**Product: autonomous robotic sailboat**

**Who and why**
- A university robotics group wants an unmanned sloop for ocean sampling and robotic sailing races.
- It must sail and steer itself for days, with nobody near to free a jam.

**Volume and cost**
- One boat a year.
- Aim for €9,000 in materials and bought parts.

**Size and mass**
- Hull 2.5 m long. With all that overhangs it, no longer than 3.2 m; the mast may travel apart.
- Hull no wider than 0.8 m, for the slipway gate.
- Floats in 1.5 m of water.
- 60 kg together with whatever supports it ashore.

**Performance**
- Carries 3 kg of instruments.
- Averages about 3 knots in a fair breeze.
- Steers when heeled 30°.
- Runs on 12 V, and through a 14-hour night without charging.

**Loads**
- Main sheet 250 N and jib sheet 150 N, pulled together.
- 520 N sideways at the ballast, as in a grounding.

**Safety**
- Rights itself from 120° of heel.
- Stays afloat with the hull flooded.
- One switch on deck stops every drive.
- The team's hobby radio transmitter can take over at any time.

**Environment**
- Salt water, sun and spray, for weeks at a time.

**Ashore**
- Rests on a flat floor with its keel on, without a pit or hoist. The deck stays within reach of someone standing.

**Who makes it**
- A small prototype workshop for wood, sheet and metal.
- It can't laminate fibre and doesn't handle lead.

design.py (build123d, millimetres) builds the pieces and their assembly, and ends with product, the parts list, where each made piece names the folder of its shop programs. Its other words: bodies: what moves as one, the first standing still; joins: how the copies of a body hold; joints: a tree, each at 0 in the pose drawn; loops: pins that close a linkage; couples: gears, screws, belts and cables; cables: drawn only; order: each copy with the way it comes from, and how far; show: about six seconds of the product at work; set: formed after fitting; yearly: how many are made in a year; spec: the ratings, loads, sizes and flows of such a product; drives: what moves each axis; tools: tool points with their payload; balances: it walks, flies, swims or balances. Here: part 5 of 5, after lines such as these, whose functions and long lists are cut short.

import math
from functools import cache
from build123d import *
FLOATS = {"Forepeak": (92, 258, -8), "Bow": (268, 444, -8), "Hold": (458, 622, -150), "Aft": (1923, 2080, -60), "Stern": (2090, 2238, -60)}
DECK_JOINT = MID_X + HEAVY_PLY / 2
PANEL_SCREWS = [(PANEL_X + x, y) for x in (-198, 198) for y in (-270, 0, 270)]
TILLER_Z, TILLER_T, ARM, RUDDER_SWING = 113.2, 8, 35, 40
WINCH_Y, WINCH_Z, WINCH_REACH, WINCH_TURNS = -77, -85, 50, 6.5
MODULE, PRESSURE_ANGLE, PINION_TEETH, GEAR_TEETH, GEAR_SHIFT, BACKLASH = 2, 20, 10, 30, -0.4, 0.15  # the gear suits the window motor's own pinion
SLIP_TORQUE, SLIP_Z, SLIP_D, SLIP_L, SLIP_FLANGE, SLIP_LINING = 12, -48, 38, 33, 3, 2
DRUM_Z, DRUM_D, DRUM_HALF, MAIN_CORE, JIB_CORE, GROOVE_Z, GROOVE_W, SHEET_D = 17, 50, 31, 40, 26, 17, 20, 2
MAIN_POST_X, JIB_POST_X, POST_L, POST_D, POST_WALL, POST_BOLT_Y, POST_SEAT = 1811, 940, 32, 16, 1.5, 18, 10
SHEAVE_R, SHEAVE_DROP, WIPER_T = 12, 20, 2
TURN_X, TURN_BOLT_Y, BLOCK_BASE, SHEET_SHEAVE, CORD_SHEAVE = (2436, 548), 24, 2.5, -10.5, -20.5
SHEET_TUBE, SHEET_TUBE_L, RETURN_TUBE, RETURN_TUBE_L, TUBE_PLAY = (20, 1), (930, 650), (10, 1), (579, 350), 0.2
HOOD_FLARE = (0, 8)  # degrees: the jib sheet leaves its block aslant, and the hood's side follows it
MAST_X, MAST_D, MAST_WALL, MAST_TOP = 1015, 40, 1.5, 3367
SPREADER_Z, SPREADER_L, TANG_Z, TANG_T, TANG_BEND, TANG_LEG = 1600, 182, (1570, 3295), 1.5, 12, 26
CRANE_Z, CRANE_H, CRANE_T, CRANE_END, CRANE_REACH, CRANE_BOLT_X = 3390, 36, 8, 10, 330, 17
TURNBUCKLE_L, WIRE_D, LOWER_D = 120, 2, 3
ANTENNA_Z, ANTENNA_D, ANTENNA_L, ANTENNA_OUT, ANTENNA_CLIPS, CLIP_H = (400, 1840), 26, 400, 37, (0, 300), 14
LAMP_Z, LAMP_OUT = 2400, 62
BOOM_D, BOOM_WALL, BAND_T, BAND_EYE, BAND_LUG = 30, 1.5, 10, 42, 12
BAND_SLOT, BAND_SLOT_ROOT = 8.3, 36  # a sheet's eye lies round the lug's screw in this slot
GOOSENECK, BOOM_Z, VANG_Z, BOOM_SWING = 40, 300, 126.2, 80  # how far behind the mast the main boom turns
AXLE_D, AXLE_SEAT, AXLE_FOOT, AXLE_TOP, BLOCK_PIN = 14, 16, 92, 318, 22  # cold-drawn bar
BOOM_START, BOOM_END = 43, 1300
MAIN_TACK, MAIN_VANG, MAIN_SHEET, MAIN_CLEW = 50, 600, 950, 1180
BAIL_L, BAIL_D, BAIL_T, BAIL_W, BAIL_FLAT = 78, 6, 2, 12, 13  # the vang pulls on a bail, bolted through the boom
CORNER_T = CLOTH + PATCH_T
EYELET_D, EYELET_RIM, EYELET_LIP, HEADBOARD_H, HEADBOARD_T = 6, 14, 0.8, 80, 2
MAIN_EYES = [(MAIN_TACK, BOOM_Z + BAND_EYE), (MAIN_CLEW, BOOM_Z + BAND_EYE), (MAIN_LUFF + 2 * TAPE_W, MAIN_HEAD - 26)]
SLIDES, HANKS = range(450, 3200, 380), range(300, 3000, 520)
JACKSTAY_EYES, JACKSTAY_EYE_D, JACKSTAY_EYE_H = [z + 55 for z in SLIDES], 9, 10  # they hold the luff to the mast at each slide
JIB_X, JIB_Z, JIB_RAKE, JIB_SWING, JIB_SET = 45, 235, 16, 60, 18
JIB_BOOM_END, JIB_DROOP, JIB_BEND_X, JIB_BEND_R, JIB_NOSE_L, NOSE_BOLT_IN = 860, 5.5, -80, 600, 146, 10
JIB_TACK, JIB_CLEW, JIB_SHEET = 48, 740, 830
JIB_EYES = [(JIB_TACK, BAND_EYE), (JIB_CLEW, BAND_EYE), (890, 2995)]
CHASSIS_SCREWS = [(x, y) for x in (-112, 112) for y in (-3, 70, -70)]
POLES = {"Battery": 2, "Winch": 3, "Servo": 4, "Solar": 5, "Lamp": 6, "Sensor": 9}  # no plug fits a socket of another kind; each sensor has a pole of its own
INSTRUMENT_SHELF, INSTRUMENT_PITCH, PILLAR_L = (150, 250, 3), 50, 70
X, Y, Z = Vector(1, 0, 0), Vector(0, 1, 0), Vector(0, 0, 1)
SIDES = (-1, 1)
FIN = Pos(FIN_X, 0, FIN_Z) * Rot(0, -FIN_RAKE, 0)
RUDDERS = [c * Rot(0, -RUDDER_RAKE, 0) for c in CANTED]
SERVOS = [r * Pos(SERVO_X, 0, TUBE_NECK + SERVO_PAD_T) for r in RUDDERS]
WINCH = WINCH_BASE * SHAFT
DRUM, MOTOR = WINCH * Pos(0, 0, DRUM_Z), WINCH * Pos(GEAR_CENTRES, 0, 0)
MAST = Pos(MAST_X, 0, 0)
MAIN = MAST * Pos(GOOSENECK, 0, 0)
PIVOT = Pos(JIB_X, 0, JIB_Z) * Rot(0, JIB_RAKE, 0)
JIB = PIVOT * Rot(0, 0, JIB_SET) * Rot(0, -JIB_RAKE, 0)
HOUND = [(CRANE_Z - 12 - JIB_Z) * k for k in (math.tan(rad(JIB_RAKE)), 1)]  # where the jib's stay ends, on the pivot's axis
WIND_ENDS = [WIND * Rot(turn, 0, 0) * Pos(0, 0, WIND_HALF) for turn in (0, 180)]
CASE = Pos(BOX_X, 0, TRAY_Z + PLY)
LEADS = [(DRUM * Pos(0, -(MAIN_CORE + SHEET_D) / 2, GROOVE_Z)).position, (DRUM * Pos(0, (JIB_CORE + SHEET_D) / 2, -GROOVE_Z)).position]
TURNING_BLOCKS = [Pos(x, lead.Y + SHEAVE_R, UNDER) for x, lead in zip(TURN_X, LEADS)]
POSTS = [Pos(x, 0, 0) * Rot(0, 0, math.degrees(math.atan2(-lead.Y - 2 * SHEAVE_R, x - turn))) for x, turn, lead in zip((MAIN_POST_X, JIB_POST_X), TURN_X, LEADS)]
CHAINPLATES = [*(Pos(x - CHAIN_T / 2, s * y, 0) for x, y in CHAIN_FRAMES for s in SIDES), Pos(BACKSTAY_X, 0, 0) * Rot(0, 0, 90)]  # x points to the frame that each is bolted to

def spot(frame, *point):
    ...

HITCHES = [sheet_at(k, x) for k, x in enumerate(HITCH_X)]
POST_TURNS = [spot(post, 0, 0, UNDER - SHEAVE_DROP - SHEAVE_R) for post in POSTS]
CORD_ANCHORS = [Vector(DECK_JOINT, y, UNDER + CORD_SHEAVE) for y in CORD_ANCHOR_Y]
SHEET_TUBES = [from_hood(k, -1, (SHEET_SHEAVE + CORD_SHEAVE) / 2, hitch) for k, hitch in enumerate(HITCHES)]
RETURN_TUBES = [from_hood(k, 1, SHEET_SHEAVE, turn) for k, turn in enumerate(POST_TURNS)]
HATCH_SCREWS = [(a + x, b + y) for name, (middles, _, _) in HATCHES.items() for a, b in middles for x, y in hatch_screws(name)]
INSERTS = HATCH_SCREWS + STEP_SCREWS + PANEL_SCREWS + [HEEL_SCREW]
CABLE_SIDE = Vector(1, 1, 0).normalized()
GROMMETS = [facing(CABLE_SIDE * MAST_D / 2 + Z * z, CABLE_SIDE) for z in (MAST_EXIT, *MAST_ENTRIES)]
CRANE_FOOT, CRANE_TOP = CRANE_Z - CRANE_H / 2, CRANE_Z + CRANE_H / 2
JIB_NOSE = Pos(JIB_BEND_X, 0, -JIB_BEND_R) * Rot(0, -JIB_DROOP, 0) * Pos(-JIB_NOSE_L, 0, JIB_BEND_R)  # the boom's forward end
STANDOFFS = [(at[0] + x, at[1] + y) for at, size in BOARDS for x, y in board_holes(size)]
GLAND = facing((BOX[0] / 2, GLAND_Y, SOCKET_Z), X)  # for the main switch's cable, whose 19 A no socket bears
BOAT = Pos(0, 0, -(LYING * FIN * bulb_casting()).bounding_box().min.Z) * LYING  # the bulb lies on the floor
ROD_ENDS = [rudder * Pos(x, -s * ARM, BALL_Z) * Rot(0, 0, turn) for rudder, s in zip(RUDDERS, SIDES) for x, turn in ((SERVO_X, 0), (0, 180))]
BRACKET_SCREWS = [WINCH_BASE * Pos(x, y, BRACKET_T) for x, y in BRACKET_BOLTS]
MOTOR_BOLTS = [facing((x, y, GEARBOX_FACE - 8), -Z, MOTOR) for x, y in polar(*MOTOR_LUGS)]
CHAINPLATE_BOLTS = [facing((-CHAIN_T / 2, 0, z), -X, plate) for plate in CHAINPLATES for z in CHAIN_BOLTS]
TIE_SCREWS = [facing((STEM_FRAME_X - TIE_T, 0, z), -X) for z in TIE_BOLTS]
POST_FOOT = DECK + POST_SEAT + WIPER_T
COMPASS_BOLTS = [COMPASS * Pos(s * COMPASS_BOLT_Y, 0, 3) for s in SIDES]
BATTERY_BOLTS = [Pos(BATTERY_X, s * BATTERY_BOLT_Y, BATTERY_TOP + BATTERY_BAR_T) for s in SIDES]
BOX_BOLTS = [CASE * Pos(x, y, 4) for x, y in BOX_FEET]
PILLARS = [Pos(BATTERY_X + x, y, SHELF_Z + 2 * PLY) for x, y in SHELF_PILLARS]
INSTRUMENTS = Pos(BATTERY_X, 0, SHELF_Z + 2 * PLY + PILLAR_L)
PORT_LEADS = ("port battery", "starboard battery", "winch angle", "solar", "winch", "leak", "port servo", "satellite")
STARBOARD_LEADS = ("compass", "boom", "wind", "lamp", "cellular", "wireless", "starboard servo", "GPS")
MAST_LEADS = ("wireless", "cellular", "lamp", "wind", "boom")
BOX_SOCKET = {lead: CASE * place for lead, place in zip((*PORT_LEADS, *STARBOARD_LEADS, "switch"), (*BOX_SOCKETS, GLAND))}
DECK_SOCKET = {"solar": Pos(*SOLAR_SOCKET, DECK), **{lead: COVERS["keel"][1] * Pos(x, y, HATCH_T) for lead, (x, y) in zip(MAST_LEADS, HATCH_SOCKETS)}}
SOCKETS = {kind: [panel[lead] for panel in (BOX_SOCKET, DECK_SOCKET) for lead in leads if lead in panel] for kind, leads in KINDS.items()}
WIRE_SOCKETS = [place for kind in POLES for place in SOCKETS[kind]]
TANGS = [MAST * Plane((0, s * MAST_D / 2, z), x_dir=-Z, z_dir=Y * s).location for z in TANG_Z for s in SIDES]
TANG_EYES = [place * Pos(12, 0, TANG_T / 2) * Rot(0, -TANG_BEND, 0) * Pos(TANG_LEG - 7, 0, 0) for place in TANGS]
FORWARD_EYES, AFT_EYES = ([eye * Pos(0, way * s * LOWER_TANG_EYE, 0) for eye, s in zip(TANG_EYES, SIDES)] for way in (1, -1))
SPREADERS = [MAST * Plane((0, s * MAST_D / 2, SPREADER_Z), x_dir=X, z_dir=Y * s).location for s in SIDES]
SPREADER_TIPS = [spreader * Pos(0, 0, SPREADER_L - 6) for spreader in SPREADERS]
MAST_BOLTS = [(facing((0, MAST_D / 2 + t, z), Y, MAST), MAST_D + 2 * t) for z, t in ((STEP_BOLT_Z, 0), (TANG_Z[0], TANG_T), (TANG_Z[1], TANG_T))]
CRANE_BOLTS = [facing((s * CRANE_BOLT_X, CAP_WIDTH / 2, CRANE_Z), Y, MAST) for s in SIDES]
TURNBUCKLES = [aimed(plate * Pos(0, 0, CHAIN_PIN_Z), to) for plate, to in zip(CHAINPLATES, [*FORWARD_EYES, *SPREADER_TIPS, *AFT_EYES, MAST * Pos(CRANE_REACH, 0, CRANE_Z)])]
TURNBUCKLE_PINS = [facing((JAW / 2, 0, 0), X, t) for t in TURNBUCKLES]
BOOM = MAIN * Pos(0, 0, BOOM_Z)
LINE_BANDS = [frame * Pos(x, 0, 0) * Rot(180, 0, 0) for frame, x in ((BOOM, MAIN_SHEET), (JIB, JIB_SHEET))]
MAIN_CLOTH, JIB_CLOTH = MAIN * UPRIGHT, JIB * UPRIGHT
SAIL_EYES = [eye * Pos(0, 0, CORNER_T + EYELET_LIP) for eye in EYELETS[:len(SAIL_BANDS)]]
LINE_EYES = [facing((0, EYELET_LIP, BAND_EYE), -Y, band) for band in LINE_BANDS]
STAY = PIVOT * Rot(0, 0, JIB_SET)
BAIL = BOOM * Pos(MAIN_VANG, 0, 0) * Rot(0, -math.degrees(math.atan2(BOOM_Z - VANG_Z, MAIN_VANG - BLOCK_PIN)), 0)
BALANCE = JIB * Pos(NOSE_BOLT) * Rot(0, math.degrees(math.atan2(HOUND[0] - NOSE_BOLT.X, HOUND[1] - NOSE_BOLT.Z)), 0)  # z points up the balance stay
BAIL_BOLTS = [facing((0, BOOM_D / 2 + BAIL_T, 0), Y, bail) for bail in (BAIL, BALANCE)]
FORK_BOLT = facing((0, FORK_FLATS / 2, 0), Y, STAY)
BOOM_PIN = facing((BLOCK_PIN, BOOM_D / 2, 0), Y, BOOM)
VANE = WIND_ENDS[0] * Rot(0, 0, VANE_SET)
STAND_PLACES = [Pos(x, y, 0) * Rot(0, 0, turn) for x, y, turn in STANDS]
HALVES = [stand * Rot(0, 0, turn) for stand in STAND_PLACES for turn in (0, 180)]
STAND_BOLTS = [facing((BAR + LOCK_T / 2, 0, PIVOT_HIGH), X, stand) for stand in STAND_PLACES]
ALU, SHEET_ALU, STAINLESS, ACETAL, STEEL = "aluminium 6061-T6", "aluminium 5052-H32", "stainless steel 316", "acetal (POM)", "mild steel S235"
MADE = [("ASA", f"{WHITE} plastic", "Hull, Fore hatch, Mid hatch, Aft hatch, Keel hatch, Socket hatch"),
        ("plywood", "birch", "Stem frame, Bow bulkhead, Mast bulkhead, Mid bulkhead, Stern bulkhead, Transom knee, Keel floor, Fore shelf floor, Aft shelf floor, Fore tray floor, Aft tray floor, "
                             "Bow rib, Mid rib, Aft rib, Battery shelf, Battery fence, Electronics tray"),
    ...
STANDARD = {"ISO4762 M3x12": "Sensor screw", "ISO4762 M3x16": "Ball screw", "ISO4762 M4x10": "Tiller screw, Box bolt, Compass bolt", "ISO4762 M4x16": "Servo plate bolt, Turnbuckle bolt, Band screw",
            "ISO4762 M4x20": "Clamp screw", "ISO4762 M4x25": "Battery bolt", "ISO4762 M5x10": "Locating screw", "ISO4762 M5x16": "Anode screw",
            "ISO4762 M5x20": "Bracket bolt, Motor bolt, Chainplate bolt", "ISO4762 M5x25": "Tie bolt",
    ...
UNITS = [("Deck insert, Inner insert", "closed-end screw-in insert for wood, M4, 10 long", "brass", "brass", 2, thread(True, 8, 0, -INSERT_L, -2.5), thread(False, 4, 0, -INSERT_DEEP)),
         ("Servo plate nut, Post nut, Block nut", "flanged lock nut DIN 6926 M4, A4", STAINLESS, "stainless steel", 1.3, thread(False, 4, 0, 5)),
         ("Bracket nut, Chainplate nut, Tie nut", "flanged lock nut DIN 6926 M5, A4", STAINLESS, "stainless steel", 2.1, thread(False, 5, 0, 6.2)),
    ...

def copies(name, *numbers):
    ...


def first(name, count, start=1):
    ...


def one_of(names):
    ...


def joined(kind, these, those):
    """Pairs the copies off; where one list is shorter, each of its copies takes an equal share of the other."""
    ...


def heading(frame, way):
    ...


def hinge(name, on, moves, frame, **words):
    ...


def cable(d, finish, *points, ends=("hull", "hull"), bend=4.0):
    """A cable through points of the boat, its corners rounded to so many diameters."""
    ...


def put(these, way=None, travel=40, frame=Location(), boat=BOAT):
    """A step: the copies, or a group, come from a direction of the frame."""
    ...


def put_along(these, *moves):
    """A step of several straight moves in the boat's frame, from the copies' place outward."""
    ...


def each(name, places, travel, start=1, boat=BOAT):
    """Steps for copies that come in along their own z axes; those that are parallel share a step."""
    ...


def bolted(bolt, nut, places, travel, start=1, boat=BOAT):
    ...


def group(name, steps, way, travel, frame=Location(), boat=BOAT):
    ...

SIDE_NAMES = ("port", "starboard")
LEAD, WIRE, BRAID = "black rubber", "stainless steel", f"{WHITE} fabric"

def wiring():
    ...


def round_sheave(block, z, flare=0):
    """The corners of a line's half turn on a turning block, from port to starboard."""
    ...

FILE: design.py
def rigging():
    """Shrouds, backstay, jackstay, the jib's stay, balance stay and halyard, main halyard, vang, and both sheets with their shock cords. Ropes are braided HMPE. Lines without
    a turnbuckle are set by their lashings; eyes, lashings and knots aren't drawn, and each line ends beside its hole or screw"""
    eyes = [spot(t, 0, 0, TURNBUCKLE_L + 6) for t in TURNBUCKLES]
    head, hound, beside = spot(MAIN, 0, 0, CRANE_FOOT), spot(JIB, HOUND[0], 0, HOUND[1]), CORNER_T + EYELET_LIP + 1.5
    lines = [*(cable(LOWER_D, WIRE, spot(top, 7, 0, 0), eye) for top, eye in zip(FORWARD_EYES + AFT_EYES, eyes[:2] + eyes[4:6])),
             *(cable(WIRE_D, WIRE, spot(top, 7, 0, 0), tip.position, eye) for top, tip, eye in zip(TANG_EYES[2:], SPREADER_TIPS, eyes[2:4])),
             cable(WIRE_D, WIRE, spot(MAST, CRANE_REACH + 4, 0, CRANE_Z - CRANE_END), eyes[6]),
             cable(WIRE_D, WIRE, head, spot(MAIN, 0, 0, AXLE_TOP)),
             *(cable(WIRE_D, WIRE, hound - X * ahead, spot(stay, 0, 0, BAIL_L + BAIL_D), ends=("hull", "jib")) for stay, ahead in ((STAY, 0), (BALANCE, 3))),
             cable(SHEET_D, BRAID, hound + X * 3, spot(JIB_CLOTH, *JIB_EYES[2], beside), ends=("hull", "jib")),
             cable(SHEET_D, BRAID, head + X * 2, spot(MAIN_CLOTH, *MAIN_EYES[2], beside), ends=("hull", "main boom")),
             cable(3, BRAID, spot(MAIN, BLOCK_PIN + 8, 0, VANG_Z), spot(BAIL, -BAIL_L - BAIL_D, 0, 0), ends=("main boom", "main boom"))]
    for lead, block, post, post_turn, band, body, hitch, anchor, flare in zip(LEADS, TURNING_BLOCKS, POSTS, POST_TURNS, LINE_BANDS, ("main boom", "jib"), HITCHES, CORD_ANCHORS, HOOD_FLARE):
        bend = (SHEAVE_R - 1) / SHEET_D
        lines += [cable(SHEET_D, BRAID, lead, *round_sheave(block, SHEET_SHEAVE, flare), post_turn, spot(post, 0, 0, POST_FOOT + POST_L + 18),
                        spot(band, 0, BAND_SLOT, BAND_EYE + 7), ends=("drum", body), bend=bend),
                  cable(SHEET_D, "black fabric", hitch - Z * SHEET_D, *round_sheave(block, CORD_SHEAVE), anchor, bend=bend)]
    return lines


# ================================================================ order of assembly
def connectors(leads, panel):
    """Steps that fit the sockets of some leads into one wall, and the plugs that go on them."""
    places = [panel[lead] for lead in leads]
    found = [(kind, n, place) for kind, own in SOCKETS.items() for n, place in enumerate(own, 1) if place in places]
    nuts = [f"Socket nut-{WIRE_SOCKETS.index(place) + 1}" if kind in POLES else f"{kind} nut-{n}" for kind, n, place in found]
    sockets, plugs = ([f"{kind} {piece}-{n}" for kind, n, _ in found] for piece in ("socket", "plug"))
    return [put(sockets, Z, 20, places[0]), put(nuts, -Z, 16, places[0])], plugs


# A lead is laid with its plug on, through the slots in the bulkheads, and plugged in last
FIT, PLUGS = zip(connectors(PORT_LEADS, BOX_SOCKET), connectors(STARBOARD_LEADS, BOX_SOCKET), connectors(["solar"], DECK_SOCKET), connectors(MAST_LEADS, DECK_SOCKET))


def with_chainplates(frame, *numbers):
    bolts = [bolt for n in numbers for bolt in CHAINPLATE_BOLTS[2 * n - 2:2 * n]]
    return [put(f"{frame}-1"), put(copies("Chainplate", *numbers), Z, 10, bolts[0]), *bolted("Chainplate bolt", "Chainplate nut", bolts, 24, 2 * numbers[0] - 1)]


def winch_steps():
    pot = [put("Pot plate-1"), put(["Potentiometer-1", "Pot shaft-1"], Z, 30, WINCH), put("Pot nut-1", -Z, 30, WINCH)]
    clutch = [put("Slip hub-1"), *(put(piece, Z, 32, WINCH) for piece in ("Slip lining-1", "Winch gear-1", "Slip lining-2", "Slip nut-1"))]
    return [put("Mid bulkhead-1"), put("Leak sensor-3", X, 10), put("Winch bracket-1", X), *bolted("Bracket bolt", "Bracket nut", BRACKET_SCREWS, 110),
            *group("drum", [put("Drum guard-1"), put("Winch drum-1", Z, 64, WINCH)], X, 100), put(copies("Guard screw", 1, 2), Z, 16, WINCH), *group("slip clutch", clutch, X, 130),
            put("Winch bush-1", -Z, 10, WINCH), put("Winch bush-2", Z, 10, WINCH), put("Winch shaft-1", Z, 125, WINCH), put(one_of("Gear pin, Drum pin"), X, 60),
            put(["Winch motor-1", "Winch pinion-1"], -Z, 25, WINCH), *each("Motor bolt", MOTOR_BOLTS, 45), *(put(nut, Z, 14, WINCH) for nut in first("Motor nut", 3)),
            put("Pot coupling-1", Z, 15, WINCH), put("Coupling screw-1", X, 12), put(copies("Pot post", 1, 2), Z, 12, WINCH),
            *group("potentiometer", pot, Z, 30, WINCH), put(copies("Pot plate screw", 1, 2), Z, 14, WINCH), put("Coupling screw-2", X, 12)]


def electronics_steps():
    chassis = [put("Chassis plate-1"), put(first("Standoff", len(STANDOFFS)), -Z, 12), put(one_of("Power board, Carrier board, Charger"), Z), put(first("Board screw", len(STANDOFFS)), Z, 20),
               put(one_of("FPGA module, Router, Cellular modem, Satellite modem"), Z), put(one_of("Hobby receiver, GPS receiver"), Z)]
    return [put("Electronics tray-1"), put(first("Inner insert", 4), Z, 12), put("Electronics box-1", Z), *each("Box bolt", BOX_BOLTS, 20), *group("chassis", chassis, Z, 80),
            put(first("Chassis screw", len(CHASSIS_SCREWS)), Z, 80), *FIT[0], *FIT[1], *bolted("Gland", "Gland nut", [CASE * GLAND], 12), put("Box lid-1", Z, 20), put(first("Lid screw", 4), Z, 24)]


def stern_steps():
    """Each rudder tube goes into the hull's hole with its plate and collar on it, and so places both. The bulkhead is then bolted to the plates, and all is bonded as it stands."""
    steps = []
    for n, (name, axis) in enumerate(zip(SIDE_NAMES, RUDDERS), 1):
        tube = [put(f"Rudder tube-{n}"), put(f"Rudder bush-{2 * n}", Z, 30, axis), put(f"Lip seal-{n}", Z, 10, axis), put(f"Servo plate-{n}", -Z, 110, axis), put(f"{name.title()} tube collar-1", -Z, 45, axis)]
        steps += group(f"{name} rudder tube", tube, Z, 250, axis)
    bolts = [put_along(first("Servo plate bolt", 2, n), X * 20, Y * -s * 70, Z * 220) for n, s in zip((1, 3), SIDES)]
    return [*steps, *group("stern frame", [put("Stern bulkhead-1"), put("Leak sensor-4", X)], Z, 270), *bolts, put_along(first("Servo plate nut", 4), X * -16, Z * 220)]


def steering_steps(k):
    n, name, axis = k + 1, SIDE_NAMES[k], RUDDERS[k]
    ends, rod = (2 * n - 1, 2 * n), ROD_ENDS[2 * k]
    blade = [put(f"Rudder blade-{n}"), put(f"Rudder stock-{n}", Z, 155, axis), put(copies("Blade pin", *ends), Y, 20, axis)]
    pushrod = [put(f"Pushrod-{n}"), *(step for e, way in zip(ends, (-X, X)) for step in (put(f"Pushrod nut-{e}", way, 12, rod), put([f"Rod end-{e}", f"Rod end ball-{e}"], way, 12, rod)))]
    return [put(f"Rudder bush-{ends[0]}", -Z, 22, axis), *group(f"{name} blade", blade, -Z, 135, axis),
            *(put(f"{piece}-{n}", Z, 15, axis) for piece in ("Thrust washer", "Tiller", "Tiller washer", "Tiller screw", "Servo pad")),
            put([f"Servo case-{n}", f"Servo output-{n}"], Z, 35, axis), put(first("Servo screw", 4, 4 * k + 1), Z, 15, axis), put(f"Servo horn-{n}", Z, 10, axis), put(f"Horn screw-{n}", Z, 12, axis),
            put(copies("Ball spacer", *ends), Z, 10, axis), *group(f"{name} pushrod", pushrod, Z, 15, axis), put(copies("Ball screw", *ends), Z, 20, axis)]


def deck_steps(aft):
    half, sail, posts = ("Aft", "Main", (1, 3)) if aft else ("Fore", "Jib", (2,))
    inserts = [k for k, (x, _) in enumerate(INSERTS, 1) if (x > DECK_JOINT) == aft]
    n, bolts = posts[0], [2 * p + k for p in posts for k in (-1, 0)]
    tubes = [put(f"{sail} sheet hood-1"), put(f"{sail} sheet tube-1", Z, 15, SHEET_TUBES[n - 1]), put(f"{sail} tube hanger-1", Z, 380, SHEET_TUBES[n - 1]),
             put(f"{sail} return tube-1", Z, RETURN_TUBE_L[n - 1], RETURN_TUBES[n - 1])]
    steps = [put(f"{half} deck frame-1"), put(copies("Deck insert", *inserts), Z, 12), put(f"{half} deck-1", Z, 10),
             put([*copies("Post base", *posts), *copies("Block washer", *bolts[:2])], Z, 10), put([*copies("Post bolt", *bolts), *copies("Block bolt", *bolts[:2])], Z, 35),
             put([f"Sheet block-{n}", f"Turning block-{n}"], -Z, 25), *group(f"{sail.lower()} sheet's tubes", tubes, -Z, 30), put([*copies("Post nut", *bolts), *copies("Block nut", *bolts[:2])], -Z, 15),
             put(f"Sheet wiper-{n}", Z, 25), put(f"Sheet post-{n}", Z, 25), put(f"Fairlead-{n}", Z, 15)]
    return steps + [*FIT[2], put(["Main switch-1", *copies("Stern antenna", 1, 2)], Z, 30), put(first("Panel nut", 3), -Z, 25)] * aft


def wind_steps():
    steps = [put("Wind housing-1"), put("Angle board-2", Z, 45), put("Hall board-1", -Z, 45)]
    for n, (name, end, rotor) in enumerate(zip(("vane", "cups"), WIND_ENDS, ("Wind vane-1", "Cup rotor-1")), 1):
        head = [put(f"Bearing cartridge-{n}"), *(put([f"Bearing outer ring-{k}", f"Bearing inner ring-{k}"], -Z, 35, end) for k in (2 * n, 2 * n - 1)), put(f"Wind spindle-{n}", -Z, 56, end),
                put(f"Magnet-{n + 1}", -Z, 6, end), put(rotor, Z, 35, end), put(f"Spindle nut-{n}", Z, 10, end)]
        steps += [*group(f"{name} head", head, Z, 40, end), put(f"Cartridge screw-{n}", Y, 10, end)]
    return steps + [put("Vane weight-1", -X, 14, VANE), put("Wind arm-1", X, 30)]


def mast_steps():
    brackets = [[put(f"Gooseneck bracket-{n}"), put(f"Gooseneck bush-{n}", Z, 12)] for n in (1, 2)]
    gooseneck = [*brackets[0], put("Gooseneck axle-1", Z, 30), put("Axle washer-1", -Z, 16), put("Axle collar-1", -Z, 16), put("Block pin-3", Y, 24), put("Magnet-1", -Z, 6),
                 put("Gooseneck block-1", Z, 210), put("Block pin-1", Y, 24), *group("upper bracket", brackets[1], Z, 50), put("Gooseneck block-2", Z, 35), put("Block pin-2", Y, 24),
                 *group("boom sensor", [put("Boom sensor housing-1"), put("Angle board-1", Z, 14)], -Z, 12), put(copies("Sensor screw", 1, 2), -Z, 15)]
    head = [put("Masthead-1"), put("Crane-1", Z, 40), put("Masthead cap-1", Z, 40), *bolted("Crane bolt", "Crane nut", CRANE_BOLTS, 45), put("Masthead lamp-1", Z, 15)]
    rings = sorted([*((z, f"Jackstay eye-{n}") for n, z in enumerate(JACKSTAY_EYES, 1)), (LAMP_Z, "Lamp bracket-1"),
                    *((z, f"Antenna clip-{n}") for n, z in enumerate((z + dz for z in ANTENNA_Z for dz in ANTENNA_CLIPS), 1))])
    return [put("Mast-1"), *(put(name, -Z, z + 10) for z, name in rings[::-1] if z < SPREADER_Z), *(put(name, Z, MAST_TOP - z + 30) for z, name in rings if SPREADER_Z < z < LAMP_Z),
            put(copies("Mast antenna", 1, 2), Z, 340), *(put(name, Z, MAST_TOP - z + 30) for z, name in rings if z >= LAMP_Z),
            put("Green lamp-1", Z, 15), *group("gooseneck", gooseneck, -Z, 280), put(copies("Locating screw", 1, 2), Y, 12), put(copies("Clamp screw", 1, 2), -Y, 24),
            put(first("Mast grommet", len(GROMMETS)), CABLE_SIDE, 8), *group("masthead", head, Z, 90), put(["Spreader rod-1", *first("Mast sleeve", 2)], Y, 90), *each("Spreader", SPREADERS, 55),
            *each("Lower tang", TANGS[:2], 10), *each("Shroud tang", TANGS[2:], 10), *bolted("Mast bolt", "Mast nut", [b for b, _ in MAST_BOLTS[1:]], 55, 2), *group("wind instruments", wind_steps(), -X, 40)]


def sail_steps():
    boom = [put("Main boom-1"), put("Boom jaw-1", -X, 35), *(put(f"Boom band-{n}", X, BOOM_END + 10 - x) for n, x in ((1, MAIN_TACK), (5, MAIN_SHEET), (2, MAIN_CLEW))),
            put(copies("Clamp screw", 3, 4), -Z, 24), put("Clamp screw-7", Z, 24), put("Vang bail-1", -Z, 25), *bolted("Bail bolt", "Bail nut", BAIL_BOLTS[:1], 50), put("Boom plug-1", X, 15)]
    main = [put("Mainsail-1"), put(one_of("Main tack patch, Main clew patch, Main head patch, Lower batten, Middle batten, Upper batten"), -Y, 10), put(one_of("Main luff tape, Headboard"), Y, 10),
            put([*first("Eyelet", 2), "Head eyelet-1"], -Y, 10), put(first("Sail slide", len(SLIDES)), -X, 30)]
    bearings = [[f"Jib bearing outer ring-{n}", f"Jib bearing inner ring-{n}"] for n in (1, 2)]
    hub = [put("Jib hub-1"), put(bearings[0], -Z, 14, PIVOT), put("Pivot spacer-1", Z, 64, PIVOT), put(bearings[1], Z, 56, PIVOT)]
    club = [put("Jib boom-1"), put("Jib counterweight-1", -X, 35, JIB * JIB_NOSE), put("Stay bail-2", Z, 25, BALANCE), *bolted("Bail bolt", "Bail nut", BAIL_BOLTS[1:], 50, 2),
            *(put(f"Boom band-{n}", X, JIB_BOOM_END + 10 - x, JIB) for n, x in ((3, JIB_TACK), (4, JIB_CLEW), (6, JIB_SHEET))),
            put(copies("Clamp screw", 5, 6), -Z, 24, JIB), put("Clamp screw-8", Z, 24, JIB), put("Boom plug-2", X, 15, JIB)]
    jib = [put("Jib-1"), put(one_of("Jib tack patch, Jib clew patch, Jib head patch"), -Y, 10, JIB), put("Jib luff tape-1", Y, 10, JIB), put(first("Eyelet", 3, 3), -Y, 10, JIB), put(first("Jib hank", len(HANKS)), Y, 10, JIB)]
    return [*group("main boom", boom, X, 25), *bolted("Boom bolt", "Boom nut", [BOOM_PIN], 45), *group("mainsail", main, -Y, 40),
            *group("jib hub", hub, Z, 35, PIVOT), put("Pivot washer-1", Z, 45, PIVOT), put("Pivot screw-1", Z, 60, PIVOT), *group("jib boom", club, Z, 40, PIVOT), put("Stay bail-1", Z, 25, PIVOT),
            *bolted("Fork bolt", "Fork nut", [FORK_BOLT], 55), *group("jib", jib, -Y, 30, JIB), *each("Sail washer", SAIL_EYES, 10), *each("Band screw", SAIL_EYES + LINE_EYES, 24)]

def boat_steps():
    tie = [put("Stem frame-1"), put("Stem tie-1", -X, 10), *bolted("Tie bolt", "Tie nut", TIE_SCREWS, 28)]
    bow = [put("Bow bulkhead-1"), put(copies("Inner insert", 7, 8), X, 12), put("Compass-1", X), *each("Compass bolt", COMPASS_BOLTS, 20)]
    shelf = [put("Battery shelf-1"), put("Battery fence-1", Z), put(copies("Inner insert", 5, 6, 9, 10, 11, 12), Z, 12), put("Battery-1", Z), put("Battery-2", Z), put("Battery bar-1", Z), *each("Battery bolt", BATTERY_BOLTS, 45),
             put(first("Shelf pillar", len(PILLARS)), Z, 12), put("Instrument shelf-1", Z), put(first("Shelf screw", len(PILLARS)), Z, 14)]
    stem = [put("Stem plate-1"), put("Stem post-1", Z, 10), put("Jib pivot-1", Z, 30, PIVOT)]
    keel = [put("Port fin shell-1"), put("Starboard fin shell-1", Y, 20), put(copies("Keel dowel", 1, 2), Y, 32), put("Keel shim-1", -Z, 85, FIN), put(first("Tenon sleeve", 2), Y, 22),
            put("Bulb-1", -Z, 85, FIN), put(copies("Bulb bolt", 1, 2), Y, 75), put("Anode-1", Y, 14), put("Anode screw-1", Y, 24)]
    return [put("Hull-1"), put(one_of("Keel box, Bow rib, Fore shelf floor, Fore tray floor, Aft tray floor, Mid rib, Aft rib"), Z, 360),
            *group("stem frame", tie, Z, 360), *group("bow frame", bow, Z, 360), *group("forward shroud frame", with_chainplates("Aft shelf floor", 1, 2), Z, 360),
            *group("mast frame", with_chainplates("Mast bulkhead", 3, 4), Z, 360), *group("keel frame", with_chainplates("Keel floor", 5, 6), Z, 360),
            put(first("Leak sensor", 2), Z, 340), *group("battery shelf", shelf, Z, 320), *group("electronics", electronics_steps(), Z, 280),
            *group("winch frame", winch_steps(), Z, 340), *stern_steps(), *steering_steps(0), *steering_steps(1),
            put([f"{name} float-1" for name in FLOATS if name != "Hold"], Z, 350), put_along(["Hold float-1"], X * 26 + Z * 6, Z * 350),  # it slides in under the compass
            *group("backstay knee", with_chainplates("Transom knee", 7), Z, 240), *(put_along(plugs, Y * s * 70, Z * 220) for plugs, s in zip(PLUGS, SIDES)),
            *group("fore deck", deck_steps(False), Z, 130), *group("aft deck", deck_steps(True), Z, 115), put(first("Chainplate seal", len(CHAINPLATES)), Z, 36),
            *group("stem fitting", stem, Z, 10), put([*first("Deck bolt", 2), "Heel screw-1"], Z, 33), *group("keel", keel, -Z, 340, FIN), put("Keel plate-1", Z, 10), put(copies("Keel bolt", 1, 2), Z, 115),
            {"put": ["Keel lining-1"], "in_place": "poured"}, put([*one_of("Fore gasket, Mid gasket, Aft gasket, Solar panel, Mast step"), *first("Keel gasket", 2)], Z, 20), put(one_of("Fore hatch, Mid hatch, Aft hatch, Keel hatch"), Z, 20),
            *group("socket hatch", [put("Socket hatch-1"), *FIT[3]], Z, 20),
            put([*first("Hatch screw", len(HATCH_SCREWS)), *first("Panel screw", len(PANEL_SCREWS)), *first("Step screw", 4)], Z, 24), put(PLUGS[2] + PLUGS[3], Z, 12),
            *group("mast", mast_steps(), Z, 40), *bolted("Mast bolt", "Mast nut", [MAST_BOLTS[0][0]], 55),
            *each("Turnbuckle", TURNBUCKLES, 20), *(step for n, pin in enumerate(TURNBUCKLE_PINS, 1) for step in bolted("Turnbuckle bolt", "Turnbuckle nut", [pin], 20, n)), *sail_steps(),
            put("Flagstaff-1", Z, 25), put("Flag-1", Z, 420), put("Fairlead-3", Z, 15)]


def stand_steps(k):
    n, floor, stand, own = k + 1, Location(), STAND_PLACES[k], (2 * k, 2 * k + 1)
    halves = [[put(f"Stand leg-{h + 1}"), put(f"Stand bar-{h + 1}", -Z, 20, boat=floor), put(f"Stand bar-{h + 5}", Z, 20, boat=floor)] for h in own]
    caps = [put([f"Bar cap-{2 * h + e}", f"Bar cap-{2 * h + e + 8}"], X * s, 25, boat=HALVES[h]) for h in own for e, s in zip((1, 2), SIDES)]
    return [*halves[1], put(f"Lock plate-{n}", X, 10, boat=stand), *group(f"{('bow', 'stern')[k]} stand's second leg", halves[0], X, 20, boat=stand),
            *(put(f"Leg sleeve-{h + 1}", X, 28, boat=HALVES[h]) for h in own), *bolted("Stand bolt", "Stand nut", [STAND_BOLTS[k]], 75, n, floor), put(f"Lock knob-{n}", X, 40, boat=stand),
            put(f"{('Bow', 'Stern')[k]} strap-1", -X, 230, boat=stand), *caps]


product = {
    "name": "Autonomous sailboat",
    "yearly": 1,
    "pieces": {**{name: {"folder": name.lower().replace(" ", "_"), "material": material, "finish": finish} for material, finish, names in MADE for name in names.split(", ")},
               **{name: {"bought": sold, **({"material": "PA6", "finish": "black plastic"} if name == "Gland" else {"material": STAINLESS, "finish": "stainless steel"})} for sold, names in STANDARD.items() for name in names.split(", ")},
               **{name: {"bought": sold, "material": material, "finish": finish, "grams": grams, **({"threads": threads} if threads else {}), **({"set": True} if "eyelet" in sold else {})}
                  for names, sold, material, finish, grams, *threads in UNITS for name in names.split(", ")}},
    "bodies": {
        "hull": ["Hull-1"],
        **{f"{name} horn": [f"Servo output-{n}", f"Servo horn-{n}", f"Horn screw-{n}", *(f"{p}-{2 * n - 1}" for p in ("Ball spacer", "Ball screw", "Rod end ball"))] for n, name in enumerate(SIDE_NAMES, 1)},
        **{f"{name} pushrod": [f"Pushrod-{n}", *first("Rod end", 2, 2 * n - 1), *first("Pushrod nut", 2, 2 * n - 1)] for n, name in enumerate(SIDE_NAMES, 1)},
        **{f"{name} rudder": [*(f"{p}-{n}" for p in ("Rudder blade", "Rudder stock", "Tiller", "Tiller washer", "Tiller screw")), *first("Blade pin", 2, 2 * n - 1),
                              *(f"{p}-{2 * n}" for p in ("Ball spacer", "Ball screw", "Rod end ball"))] for n, name in enumerate(SIDE_NAMES, 1)},
        "pinion": ["Winch pinion-1"],
        "drum": [*one_of("Winch shaft, Slip hub, Slip nut, Winch gear, Gear pin, Winch drum, Drum pin, Pot coupling, Pot shaft"), *first("Slip lining", 2), *first("Coupling screw", 2)],
        "main boom": [*one_of("Gooseneck axle, Axle collar, Axle washer, Magnet, Boom jaw, Boom bolt, Boom nut, Main boom, Vang bail, Bail bolt, Bail nut, Boom plug, Mainsail, Main tack patch, "
                              "Main clew patch, Main head patch, Main luff tape, Headboard, Head eyelet, Lower batten, Middle batten, Upper batten"),
                      *first("Gooseneck block", 2), *first("Block pin", 3), *copies("Boom band", 1, 2, 5), *first("Eyelet", 2), *first("Sail washer", 2), *copies("Band screw", 1, 2, 5),
                      *copies("Clamp screw", 3, 4, 7), *first("Sail slide", len(SLIDES))],
        "jib": [*one_of("Jib hub, Fork bolt, Fork nut, Jib boom, Jib counterweight, Jib, Jib tack patch, Jib clew patch, Jib head patch, Jib luff tape"), *first("Jib hank", len(HANKS)),
                *first("Jib bearing outer ring", 2), *first("Stay bail", 2), "Bail bolt-2", "Bail nut-2", "Boom plug-2", *copies("Boom band", 3, 4, 6), *first("Eyelet", 3, 3),
                *copies("Sail washer", 3, 4), *copies("Band screw", 3, 4, 6), *copies("Clamp screw", 5, 6, 8)],
        "vane": [*one_of("Wind spindle, Wind vane, Vane weight, Spindle nut"), "Magnet-2", *copies("Bearing inner ring", 1, 2)],
        "cups": ["Wind spindle-2", "Cup rotor-1", "Spindle nut-2", "Magnet-3", *copies("Bearing inner ring", 3, 4)]},
    # Glue is epoxy, and toughened methacrylate, filleted, where it meets the skin; the floats take epoxy only. Welds are TIG. Every fitting, bolt and grommet on deck is bedded in sealant.
    "joins": [
        *joined("glue", ["Hull-1"], one_of("Stem frame, Bow bulkhead, Mast bulkhead, Mid bulkhead, Stern bulkhead, Transom knee, Keel floor, Fore shelf floor, Aft shelf floor, Fore tray floor, "
                                           "Aft tray floor, Bow rib, Mid rib, Aft rib, Keel box, Fore deck frame, Aft deck frame, Port tube collar, Starboard tube collar")),
        *joined("glue", ["Hull-1"], [f"{name} float-1" for name in FLOATS]),
        *joined("glue", one_of("Port tube collar, Starboard tube collar"), first("Rudder tube", 2)),
        *joined("glue", ["Keel box-1"], one_of("Keel floor, Mid bulkhead, Fore deck frame, Keel lining")),
        *joined("glue", ["Fore deck frame-1"], one_of("Fore deck, Stem frame, Bow rib, Bow bulkhead, Fore shelf floor, Aft shelf floor, Mast bulkhead, Keel floor, Mid bulkhead")),
        *joined("glue", ["Aft deck frame-1"], one_of("Aft deck, Mid bulkhead, Fore tray floor, Aft tray floor, Mid rib, Aft rib, Stern bulkhead, Transom knee")),
        *joined("glue", ["Port fin shell-1"], one_of("Starboard fin shell, Bulb")), ["Starboard fin shell-1", "Bulb-1", "glue"], ["Keel shim-1", "Bulb-1", "glue"],
        *(join for sail, half in (("Main", "Aft"), ("Jib", "Fore")) for join in ([f"{sail} tube hanger-1", f"{half} deck frame-1", "glue"],
          *([f"{sail} {tube} tube-1", f"{sail} {holder}-1", "glue"] for tube in ("sheet", "return") for holder in ("sheet hood", "tube hanger")))),
        *joined("glue", first("Leak sensor", 4), one_of("Fore shelf floor, Keel floor, Mid bulkhead, Stern bulkhead")),
        *joined("glue", one_of("Battery shelf, Electronics tray"), one_of("Fore shelf floor, Aft shelf floor, Fore tray floor, Aft tray floor")),
        *joined("glue", first("Rudder blade", 2), first("Rudder stock", 2)), *joined("glue", first("Rudder tube", 2), first("Servo plate", 2)),
        *joined("glue", first("Post base", 3) + first("Fairlead", 3), [*first("Sheet post", 2), "Flagstaff-1"] * 2),
        *joined("glue", ["Mast-1"], [*one_of("Masthead, Spreader rod, Lamp bracket"), *first("Antenna clip", 4), *first("Jackstay eye", len(JACKSTAY_EYES))]),
        *joined("glue", ["Spreader rod-1"], first("Spreader", 2)), *joined("glue", first("Mast antenna", 2), first("Antenna clip", 4)),
        *joined("glue", one_of("Lamp bracket, Masthead cap, Masthead cap, Main boom, Jib boom, Wind vane, Boom sensor housing"),
                one_of("Green lamp, Masthead lamp, Wind arm, Boom jaw, Jib counterweight, Vane weight, Angle board")),
        *joined("glue", ["Wind housing-1"], ["Wind arm-1", "Angle board-2", "Hall board-1"]),
        *joined("glue", first("Bearing cartridge", 2), first("Bearing outer ring", 4)), *joined("glue", ["Jib hub-1"], first("Jib bearing outer ring", 2)),
        *joined("glue", one_of("Main boom, Jib boom"), first("Boom plug", 2)),
        *joined("glue", ["Mast-1"], first("Mast grommet", len(GROMMETS))), *joined("glue", ["Fore deck-1"], first("Chainplate seal", 6)), ["Aft deck-1", "Chainplate seal-7", "glue"],
        *joined("glue", first("Magnet", 3), ["Gooseneck axle-1", *first("Wind spindle", 2)]),
        *joined("glue", ["Chassis plate-1"], one_of("Router, Cellular modem, Satellite modem")), *joined("glue", ["Router-1"], one_of("Hobby receiver, GPS receiver")),
        ["Battery fence-1", "Battery shelf-1", "glue"], ["FPGA module-1", "Carrier board-1", "solder"],
        # Spring pins, lip seals, standoffs and ferrules are sold 0.1 to 0.4 tight on their seats, and are drawn as fitted
        *joined("press", first("Rudder tube", 2), first("Rudder bush", 4)), *joined("press", first("Rudder tube", 2), first("Lip seal", 2)), *joined("press", first("Rudder stock", 2), first("Blade pin", 4)),
        *joined("press", first("Servo horn", 2), first("Servo output", 2)),  # a spline of 25 teeth, held on by the horn screw
        *joined("press", ["Winch shaft-1"], one_of("Gear pin, Drum pin")), *joined("press", ["Winch bracket-1"], first("Winch bush", 2)),
        *joined("press", first("Gooseneck bracket", 2), first("Gooseneck bush", 2)),
        *joined("press", ["Gooseneck axle-1"], first("Block pin", 3)),
        *joined("press", ["Chassis plate-1"], first("Standoff", len(STANDOFFS))), *joined("press", first("Stand bar", 8), first("Bar cap", 16)),
        *joined("clamp", ["Mast-1"], first("Gooseneck bracket", 2)), *joined("clamp", ["Main boom-1"], copies("Boom band", 1, 2, 5)), *joined("clamp", ["Jib boom-1"], copies("Boom band", 3, 4, 6)),
        # The sails' free edges are sealed by the cut; each batten lies under self-adhesive sailcloth, which isn't drawn
        *joined("sew", ["Mainsail-1"], one_of("Main tack patch, Main clew patch, Main head patch, Main luff tape, Headboard")), *joined("glue", ["Mainsail-1"], one_of("Lower batten, Middle batten, Upper batten")),
        *joined("sew", ["Jib-1"], one_of("Jib tack patch, Jib clew patch, Jib head patch, Jib luff tape")), ["Flag-1", "Flagstaff-1", "glue"],
        *joined("sew", ["Main luff tape-1"], first("Sail slide", len(SLIDES))), *joined("sew", ["Jib luff tape-1"], first("Jib hank", len(HANKS))),
        *joined("stake", [*first("Eyelet", 2), "Head eyelet-1"], ["Mainsail-1"]), *joined("stake", first("Eyelet", 3, 3), ["Jib-1"]),
        *joined("tie", one_of("Bow strap, Stern strap"), first("Stand bar", 4, 5)),
        *joined("weld", ["Stem post-1"], one_of("Stem plate, Jib pivot")), *joined("weld", first("Stand leg", 4) * 2, first("Stand bar", 8)),
        *joined("weld", copies("Stand leg", 2, 4), first("Lock plate", 2)),
        *joined("rests", ["Hull-1"], one_of("Bow strap, Stern strap"))],  # the bulb on the floor is the third support
    "joints": [
        *(hinge(f"{name} servo", "hull", f"{name} horn", servo, range=[-RUDDER_SWING, RUDDER_SWING]) for name, servo in zip(SIDE_NAMES, SERVOS)),
        *(hinge(f"{name} pushrod", f"{name} horn", f"{name} pushrod", end) for name, end in zip(SIDE_NAMES, ROD_ENDS[::2])),  # ball joints, which move in one plane
        *(hinge(f"{name} rudder", "hull", f"{name} rudder", rudder, range=[-RUDDER_SWING, RUDDER_SWING]) for name, rudder in zip(SIDE_NAMES, RUDDERS)),
        hinge("winch", "hull", "drum", WINCH, range=[0, 360 * WINCH_TURNS]),
        hinge("winch pinion", "hull", "pinion", MOTOR),
        hinge("main boom", "hull", "main boom", BOOM, range=[-BOOM_SWING, BOOM_SWING]),  # it can also tip on its jaw's bolt, where vang and leech hold it level
        hinge("jib", "hull", "jib", PIVOT, range=[-JIB_SWING - JIB_SET, JIB_SWING - JIB_SET]),  # its boom can also rock in the fork, where balance stay and leech hold it level
        hinge("vane", "hull", "vane", WIND_ENDS[0], holds_by="load"),
        hinge("cups", "hull", "cups", WIND_ENDS[1], holds_by="load")],
    "loops": [{"between": [f"{name} pushrod", f"{name} rudder"], "at": list((BOAT * end).position), "axis": heading(BOAT * end, Z)} for name, end in zip(SIDE_NAMES, ROD_ENDS[1::2])],
    # A sheet only pulls: the wind swings each boom out to either side, as far as the paid-out sheet allows, which is not in proportion to the drum's turns
    "couples": [{"follows": joint, "drive": "winch", "ratio": swing / (360 * WINCH_TURNS), "cable": True}
                for joint, swing in (("main boom", BOOM_SWING), ("jib", JIB_SWING - JIB_SET))]
               + [{"follows": "winch pinion", "drive": "winch", "ratio": -GEAR_TEETH / PINION_TEETH, "between": ["Winch pinion-1", "Winch gear-1"]}],
    "drives": [*({"joint": f"{name} servo", "by": [f"Servo case-{n}", f"Servo output-{n}"], "rated": 1.1, "peak": 3.2, "speed": 460} for n, name in enumerate(SIDE_NAMES, 1)),
               {"joint": "winch", "by": ["Winch motor-1", "Winch pinion-1"], "rated": 11.4, "peak": SLIP_TORQUE, "speed": 120, "brake": True}],  # the motor's, through 3:1 at 95%; the clutch slips short of its 25.6 stalled
    "tools": [{"on": "Instrument shelf-1", "at": list(spot(BOAT * INSTRUMENTS, 0, 0, INSTRUMENT_SHELF[2])), "payload_kg": 3}],
    "balances": True,
    # Rails. Solar panel, 18 V 2.5 A, and two packs, 14.4 V 95 Wh each: to the charger module by the "solar" and "battery" cables.
    #   12 V, 20 A: charger, through the deck switch ("switch" cable), to the power board; the switch stops every drive.
    #   12 V, 20 A main fuse: winch bridge on the power board, to the motor by the "winch" cable, 12 A stalled and 6 A when the clutch slips; the worm is the brake.
    #   7.4 V, 5 A, twice: a regulator on the power board for each servo, 4 A stalled, by the "servo" cables, which carry the pulses too.
    #   5 V 3 A and 3.3 V 0.5 A: carrier board, fed by the "logic" lead behind a 2 A fuse, for the FPGA module and the radios.
    #   Each feed that leaves the box has a guard of its own, which recovers, so that a short outside leaves the controller running:
    #   the lamps' 12 V a 0.35 A resettable fuse on the power board, beside the 2 A fuse; the wind and boom sensors a current-limited 3.3 V regulator each;
    #   the 5 V of compass and leak sensors a 0.1 A resettable fuse; the potentiometer a series resistor.
    # Inputs on the carrier board: potentiometer ("winch angle"), boom's angle board ("boom"), vane's angle board and cups' Hall board ("wind"),
    #   compass ("compass"), the four leak sensors in parallel ("leak"), and the voltages of both packs and the panel from the charger ("charge").
    #   It switches both lamps ("lamp"). Each antenna has its own coaxial cable to its radio, with TNC connectors in the box's wall and on deck.
    "cables": wiring() + rigging(),
    "order": [{"group": "bow stand", "steps": stand_steps(0)}, {"group": "stern stand", "steps": stand_steps(1)}, put(["@bow stand", "@stern stand"]), *group("boat", boat_steps(), Z, 150, boat=Location())],
    "show": [{"move": {"vane": 70, "cups": 360, "port servo": 35, "starboard servo": 35}, "seconds": 1},
             {"move": {"winch": 2000, "vane": 130, "cups": 1080, "port servo": 0, "starboard servo": 0}, "seconds": 2},
             {"move": {"winch": 600, "vane": 60, "cups": 1620, "port servo": -35, "starboard servo": -35}, "seconds": 1.5},
             {"move": {"winch": 0, "vane": -40, "cups": 2160, "port servo": 0, "starboard servo": 0}, "seconds": 1.5}],
    "spec": {"grams": 60000, "volts": 12,
             "loads": [{"on": "Bulb-1", "newtons": 520, "way": heading(BOAT, Y)},  # 600 N m at the fin's root
                       {"joint": "winch", "newton_metres": 9.2}]},  # 250 N on the main sheet and 150 N on the jib's, with the friction of their leads
}
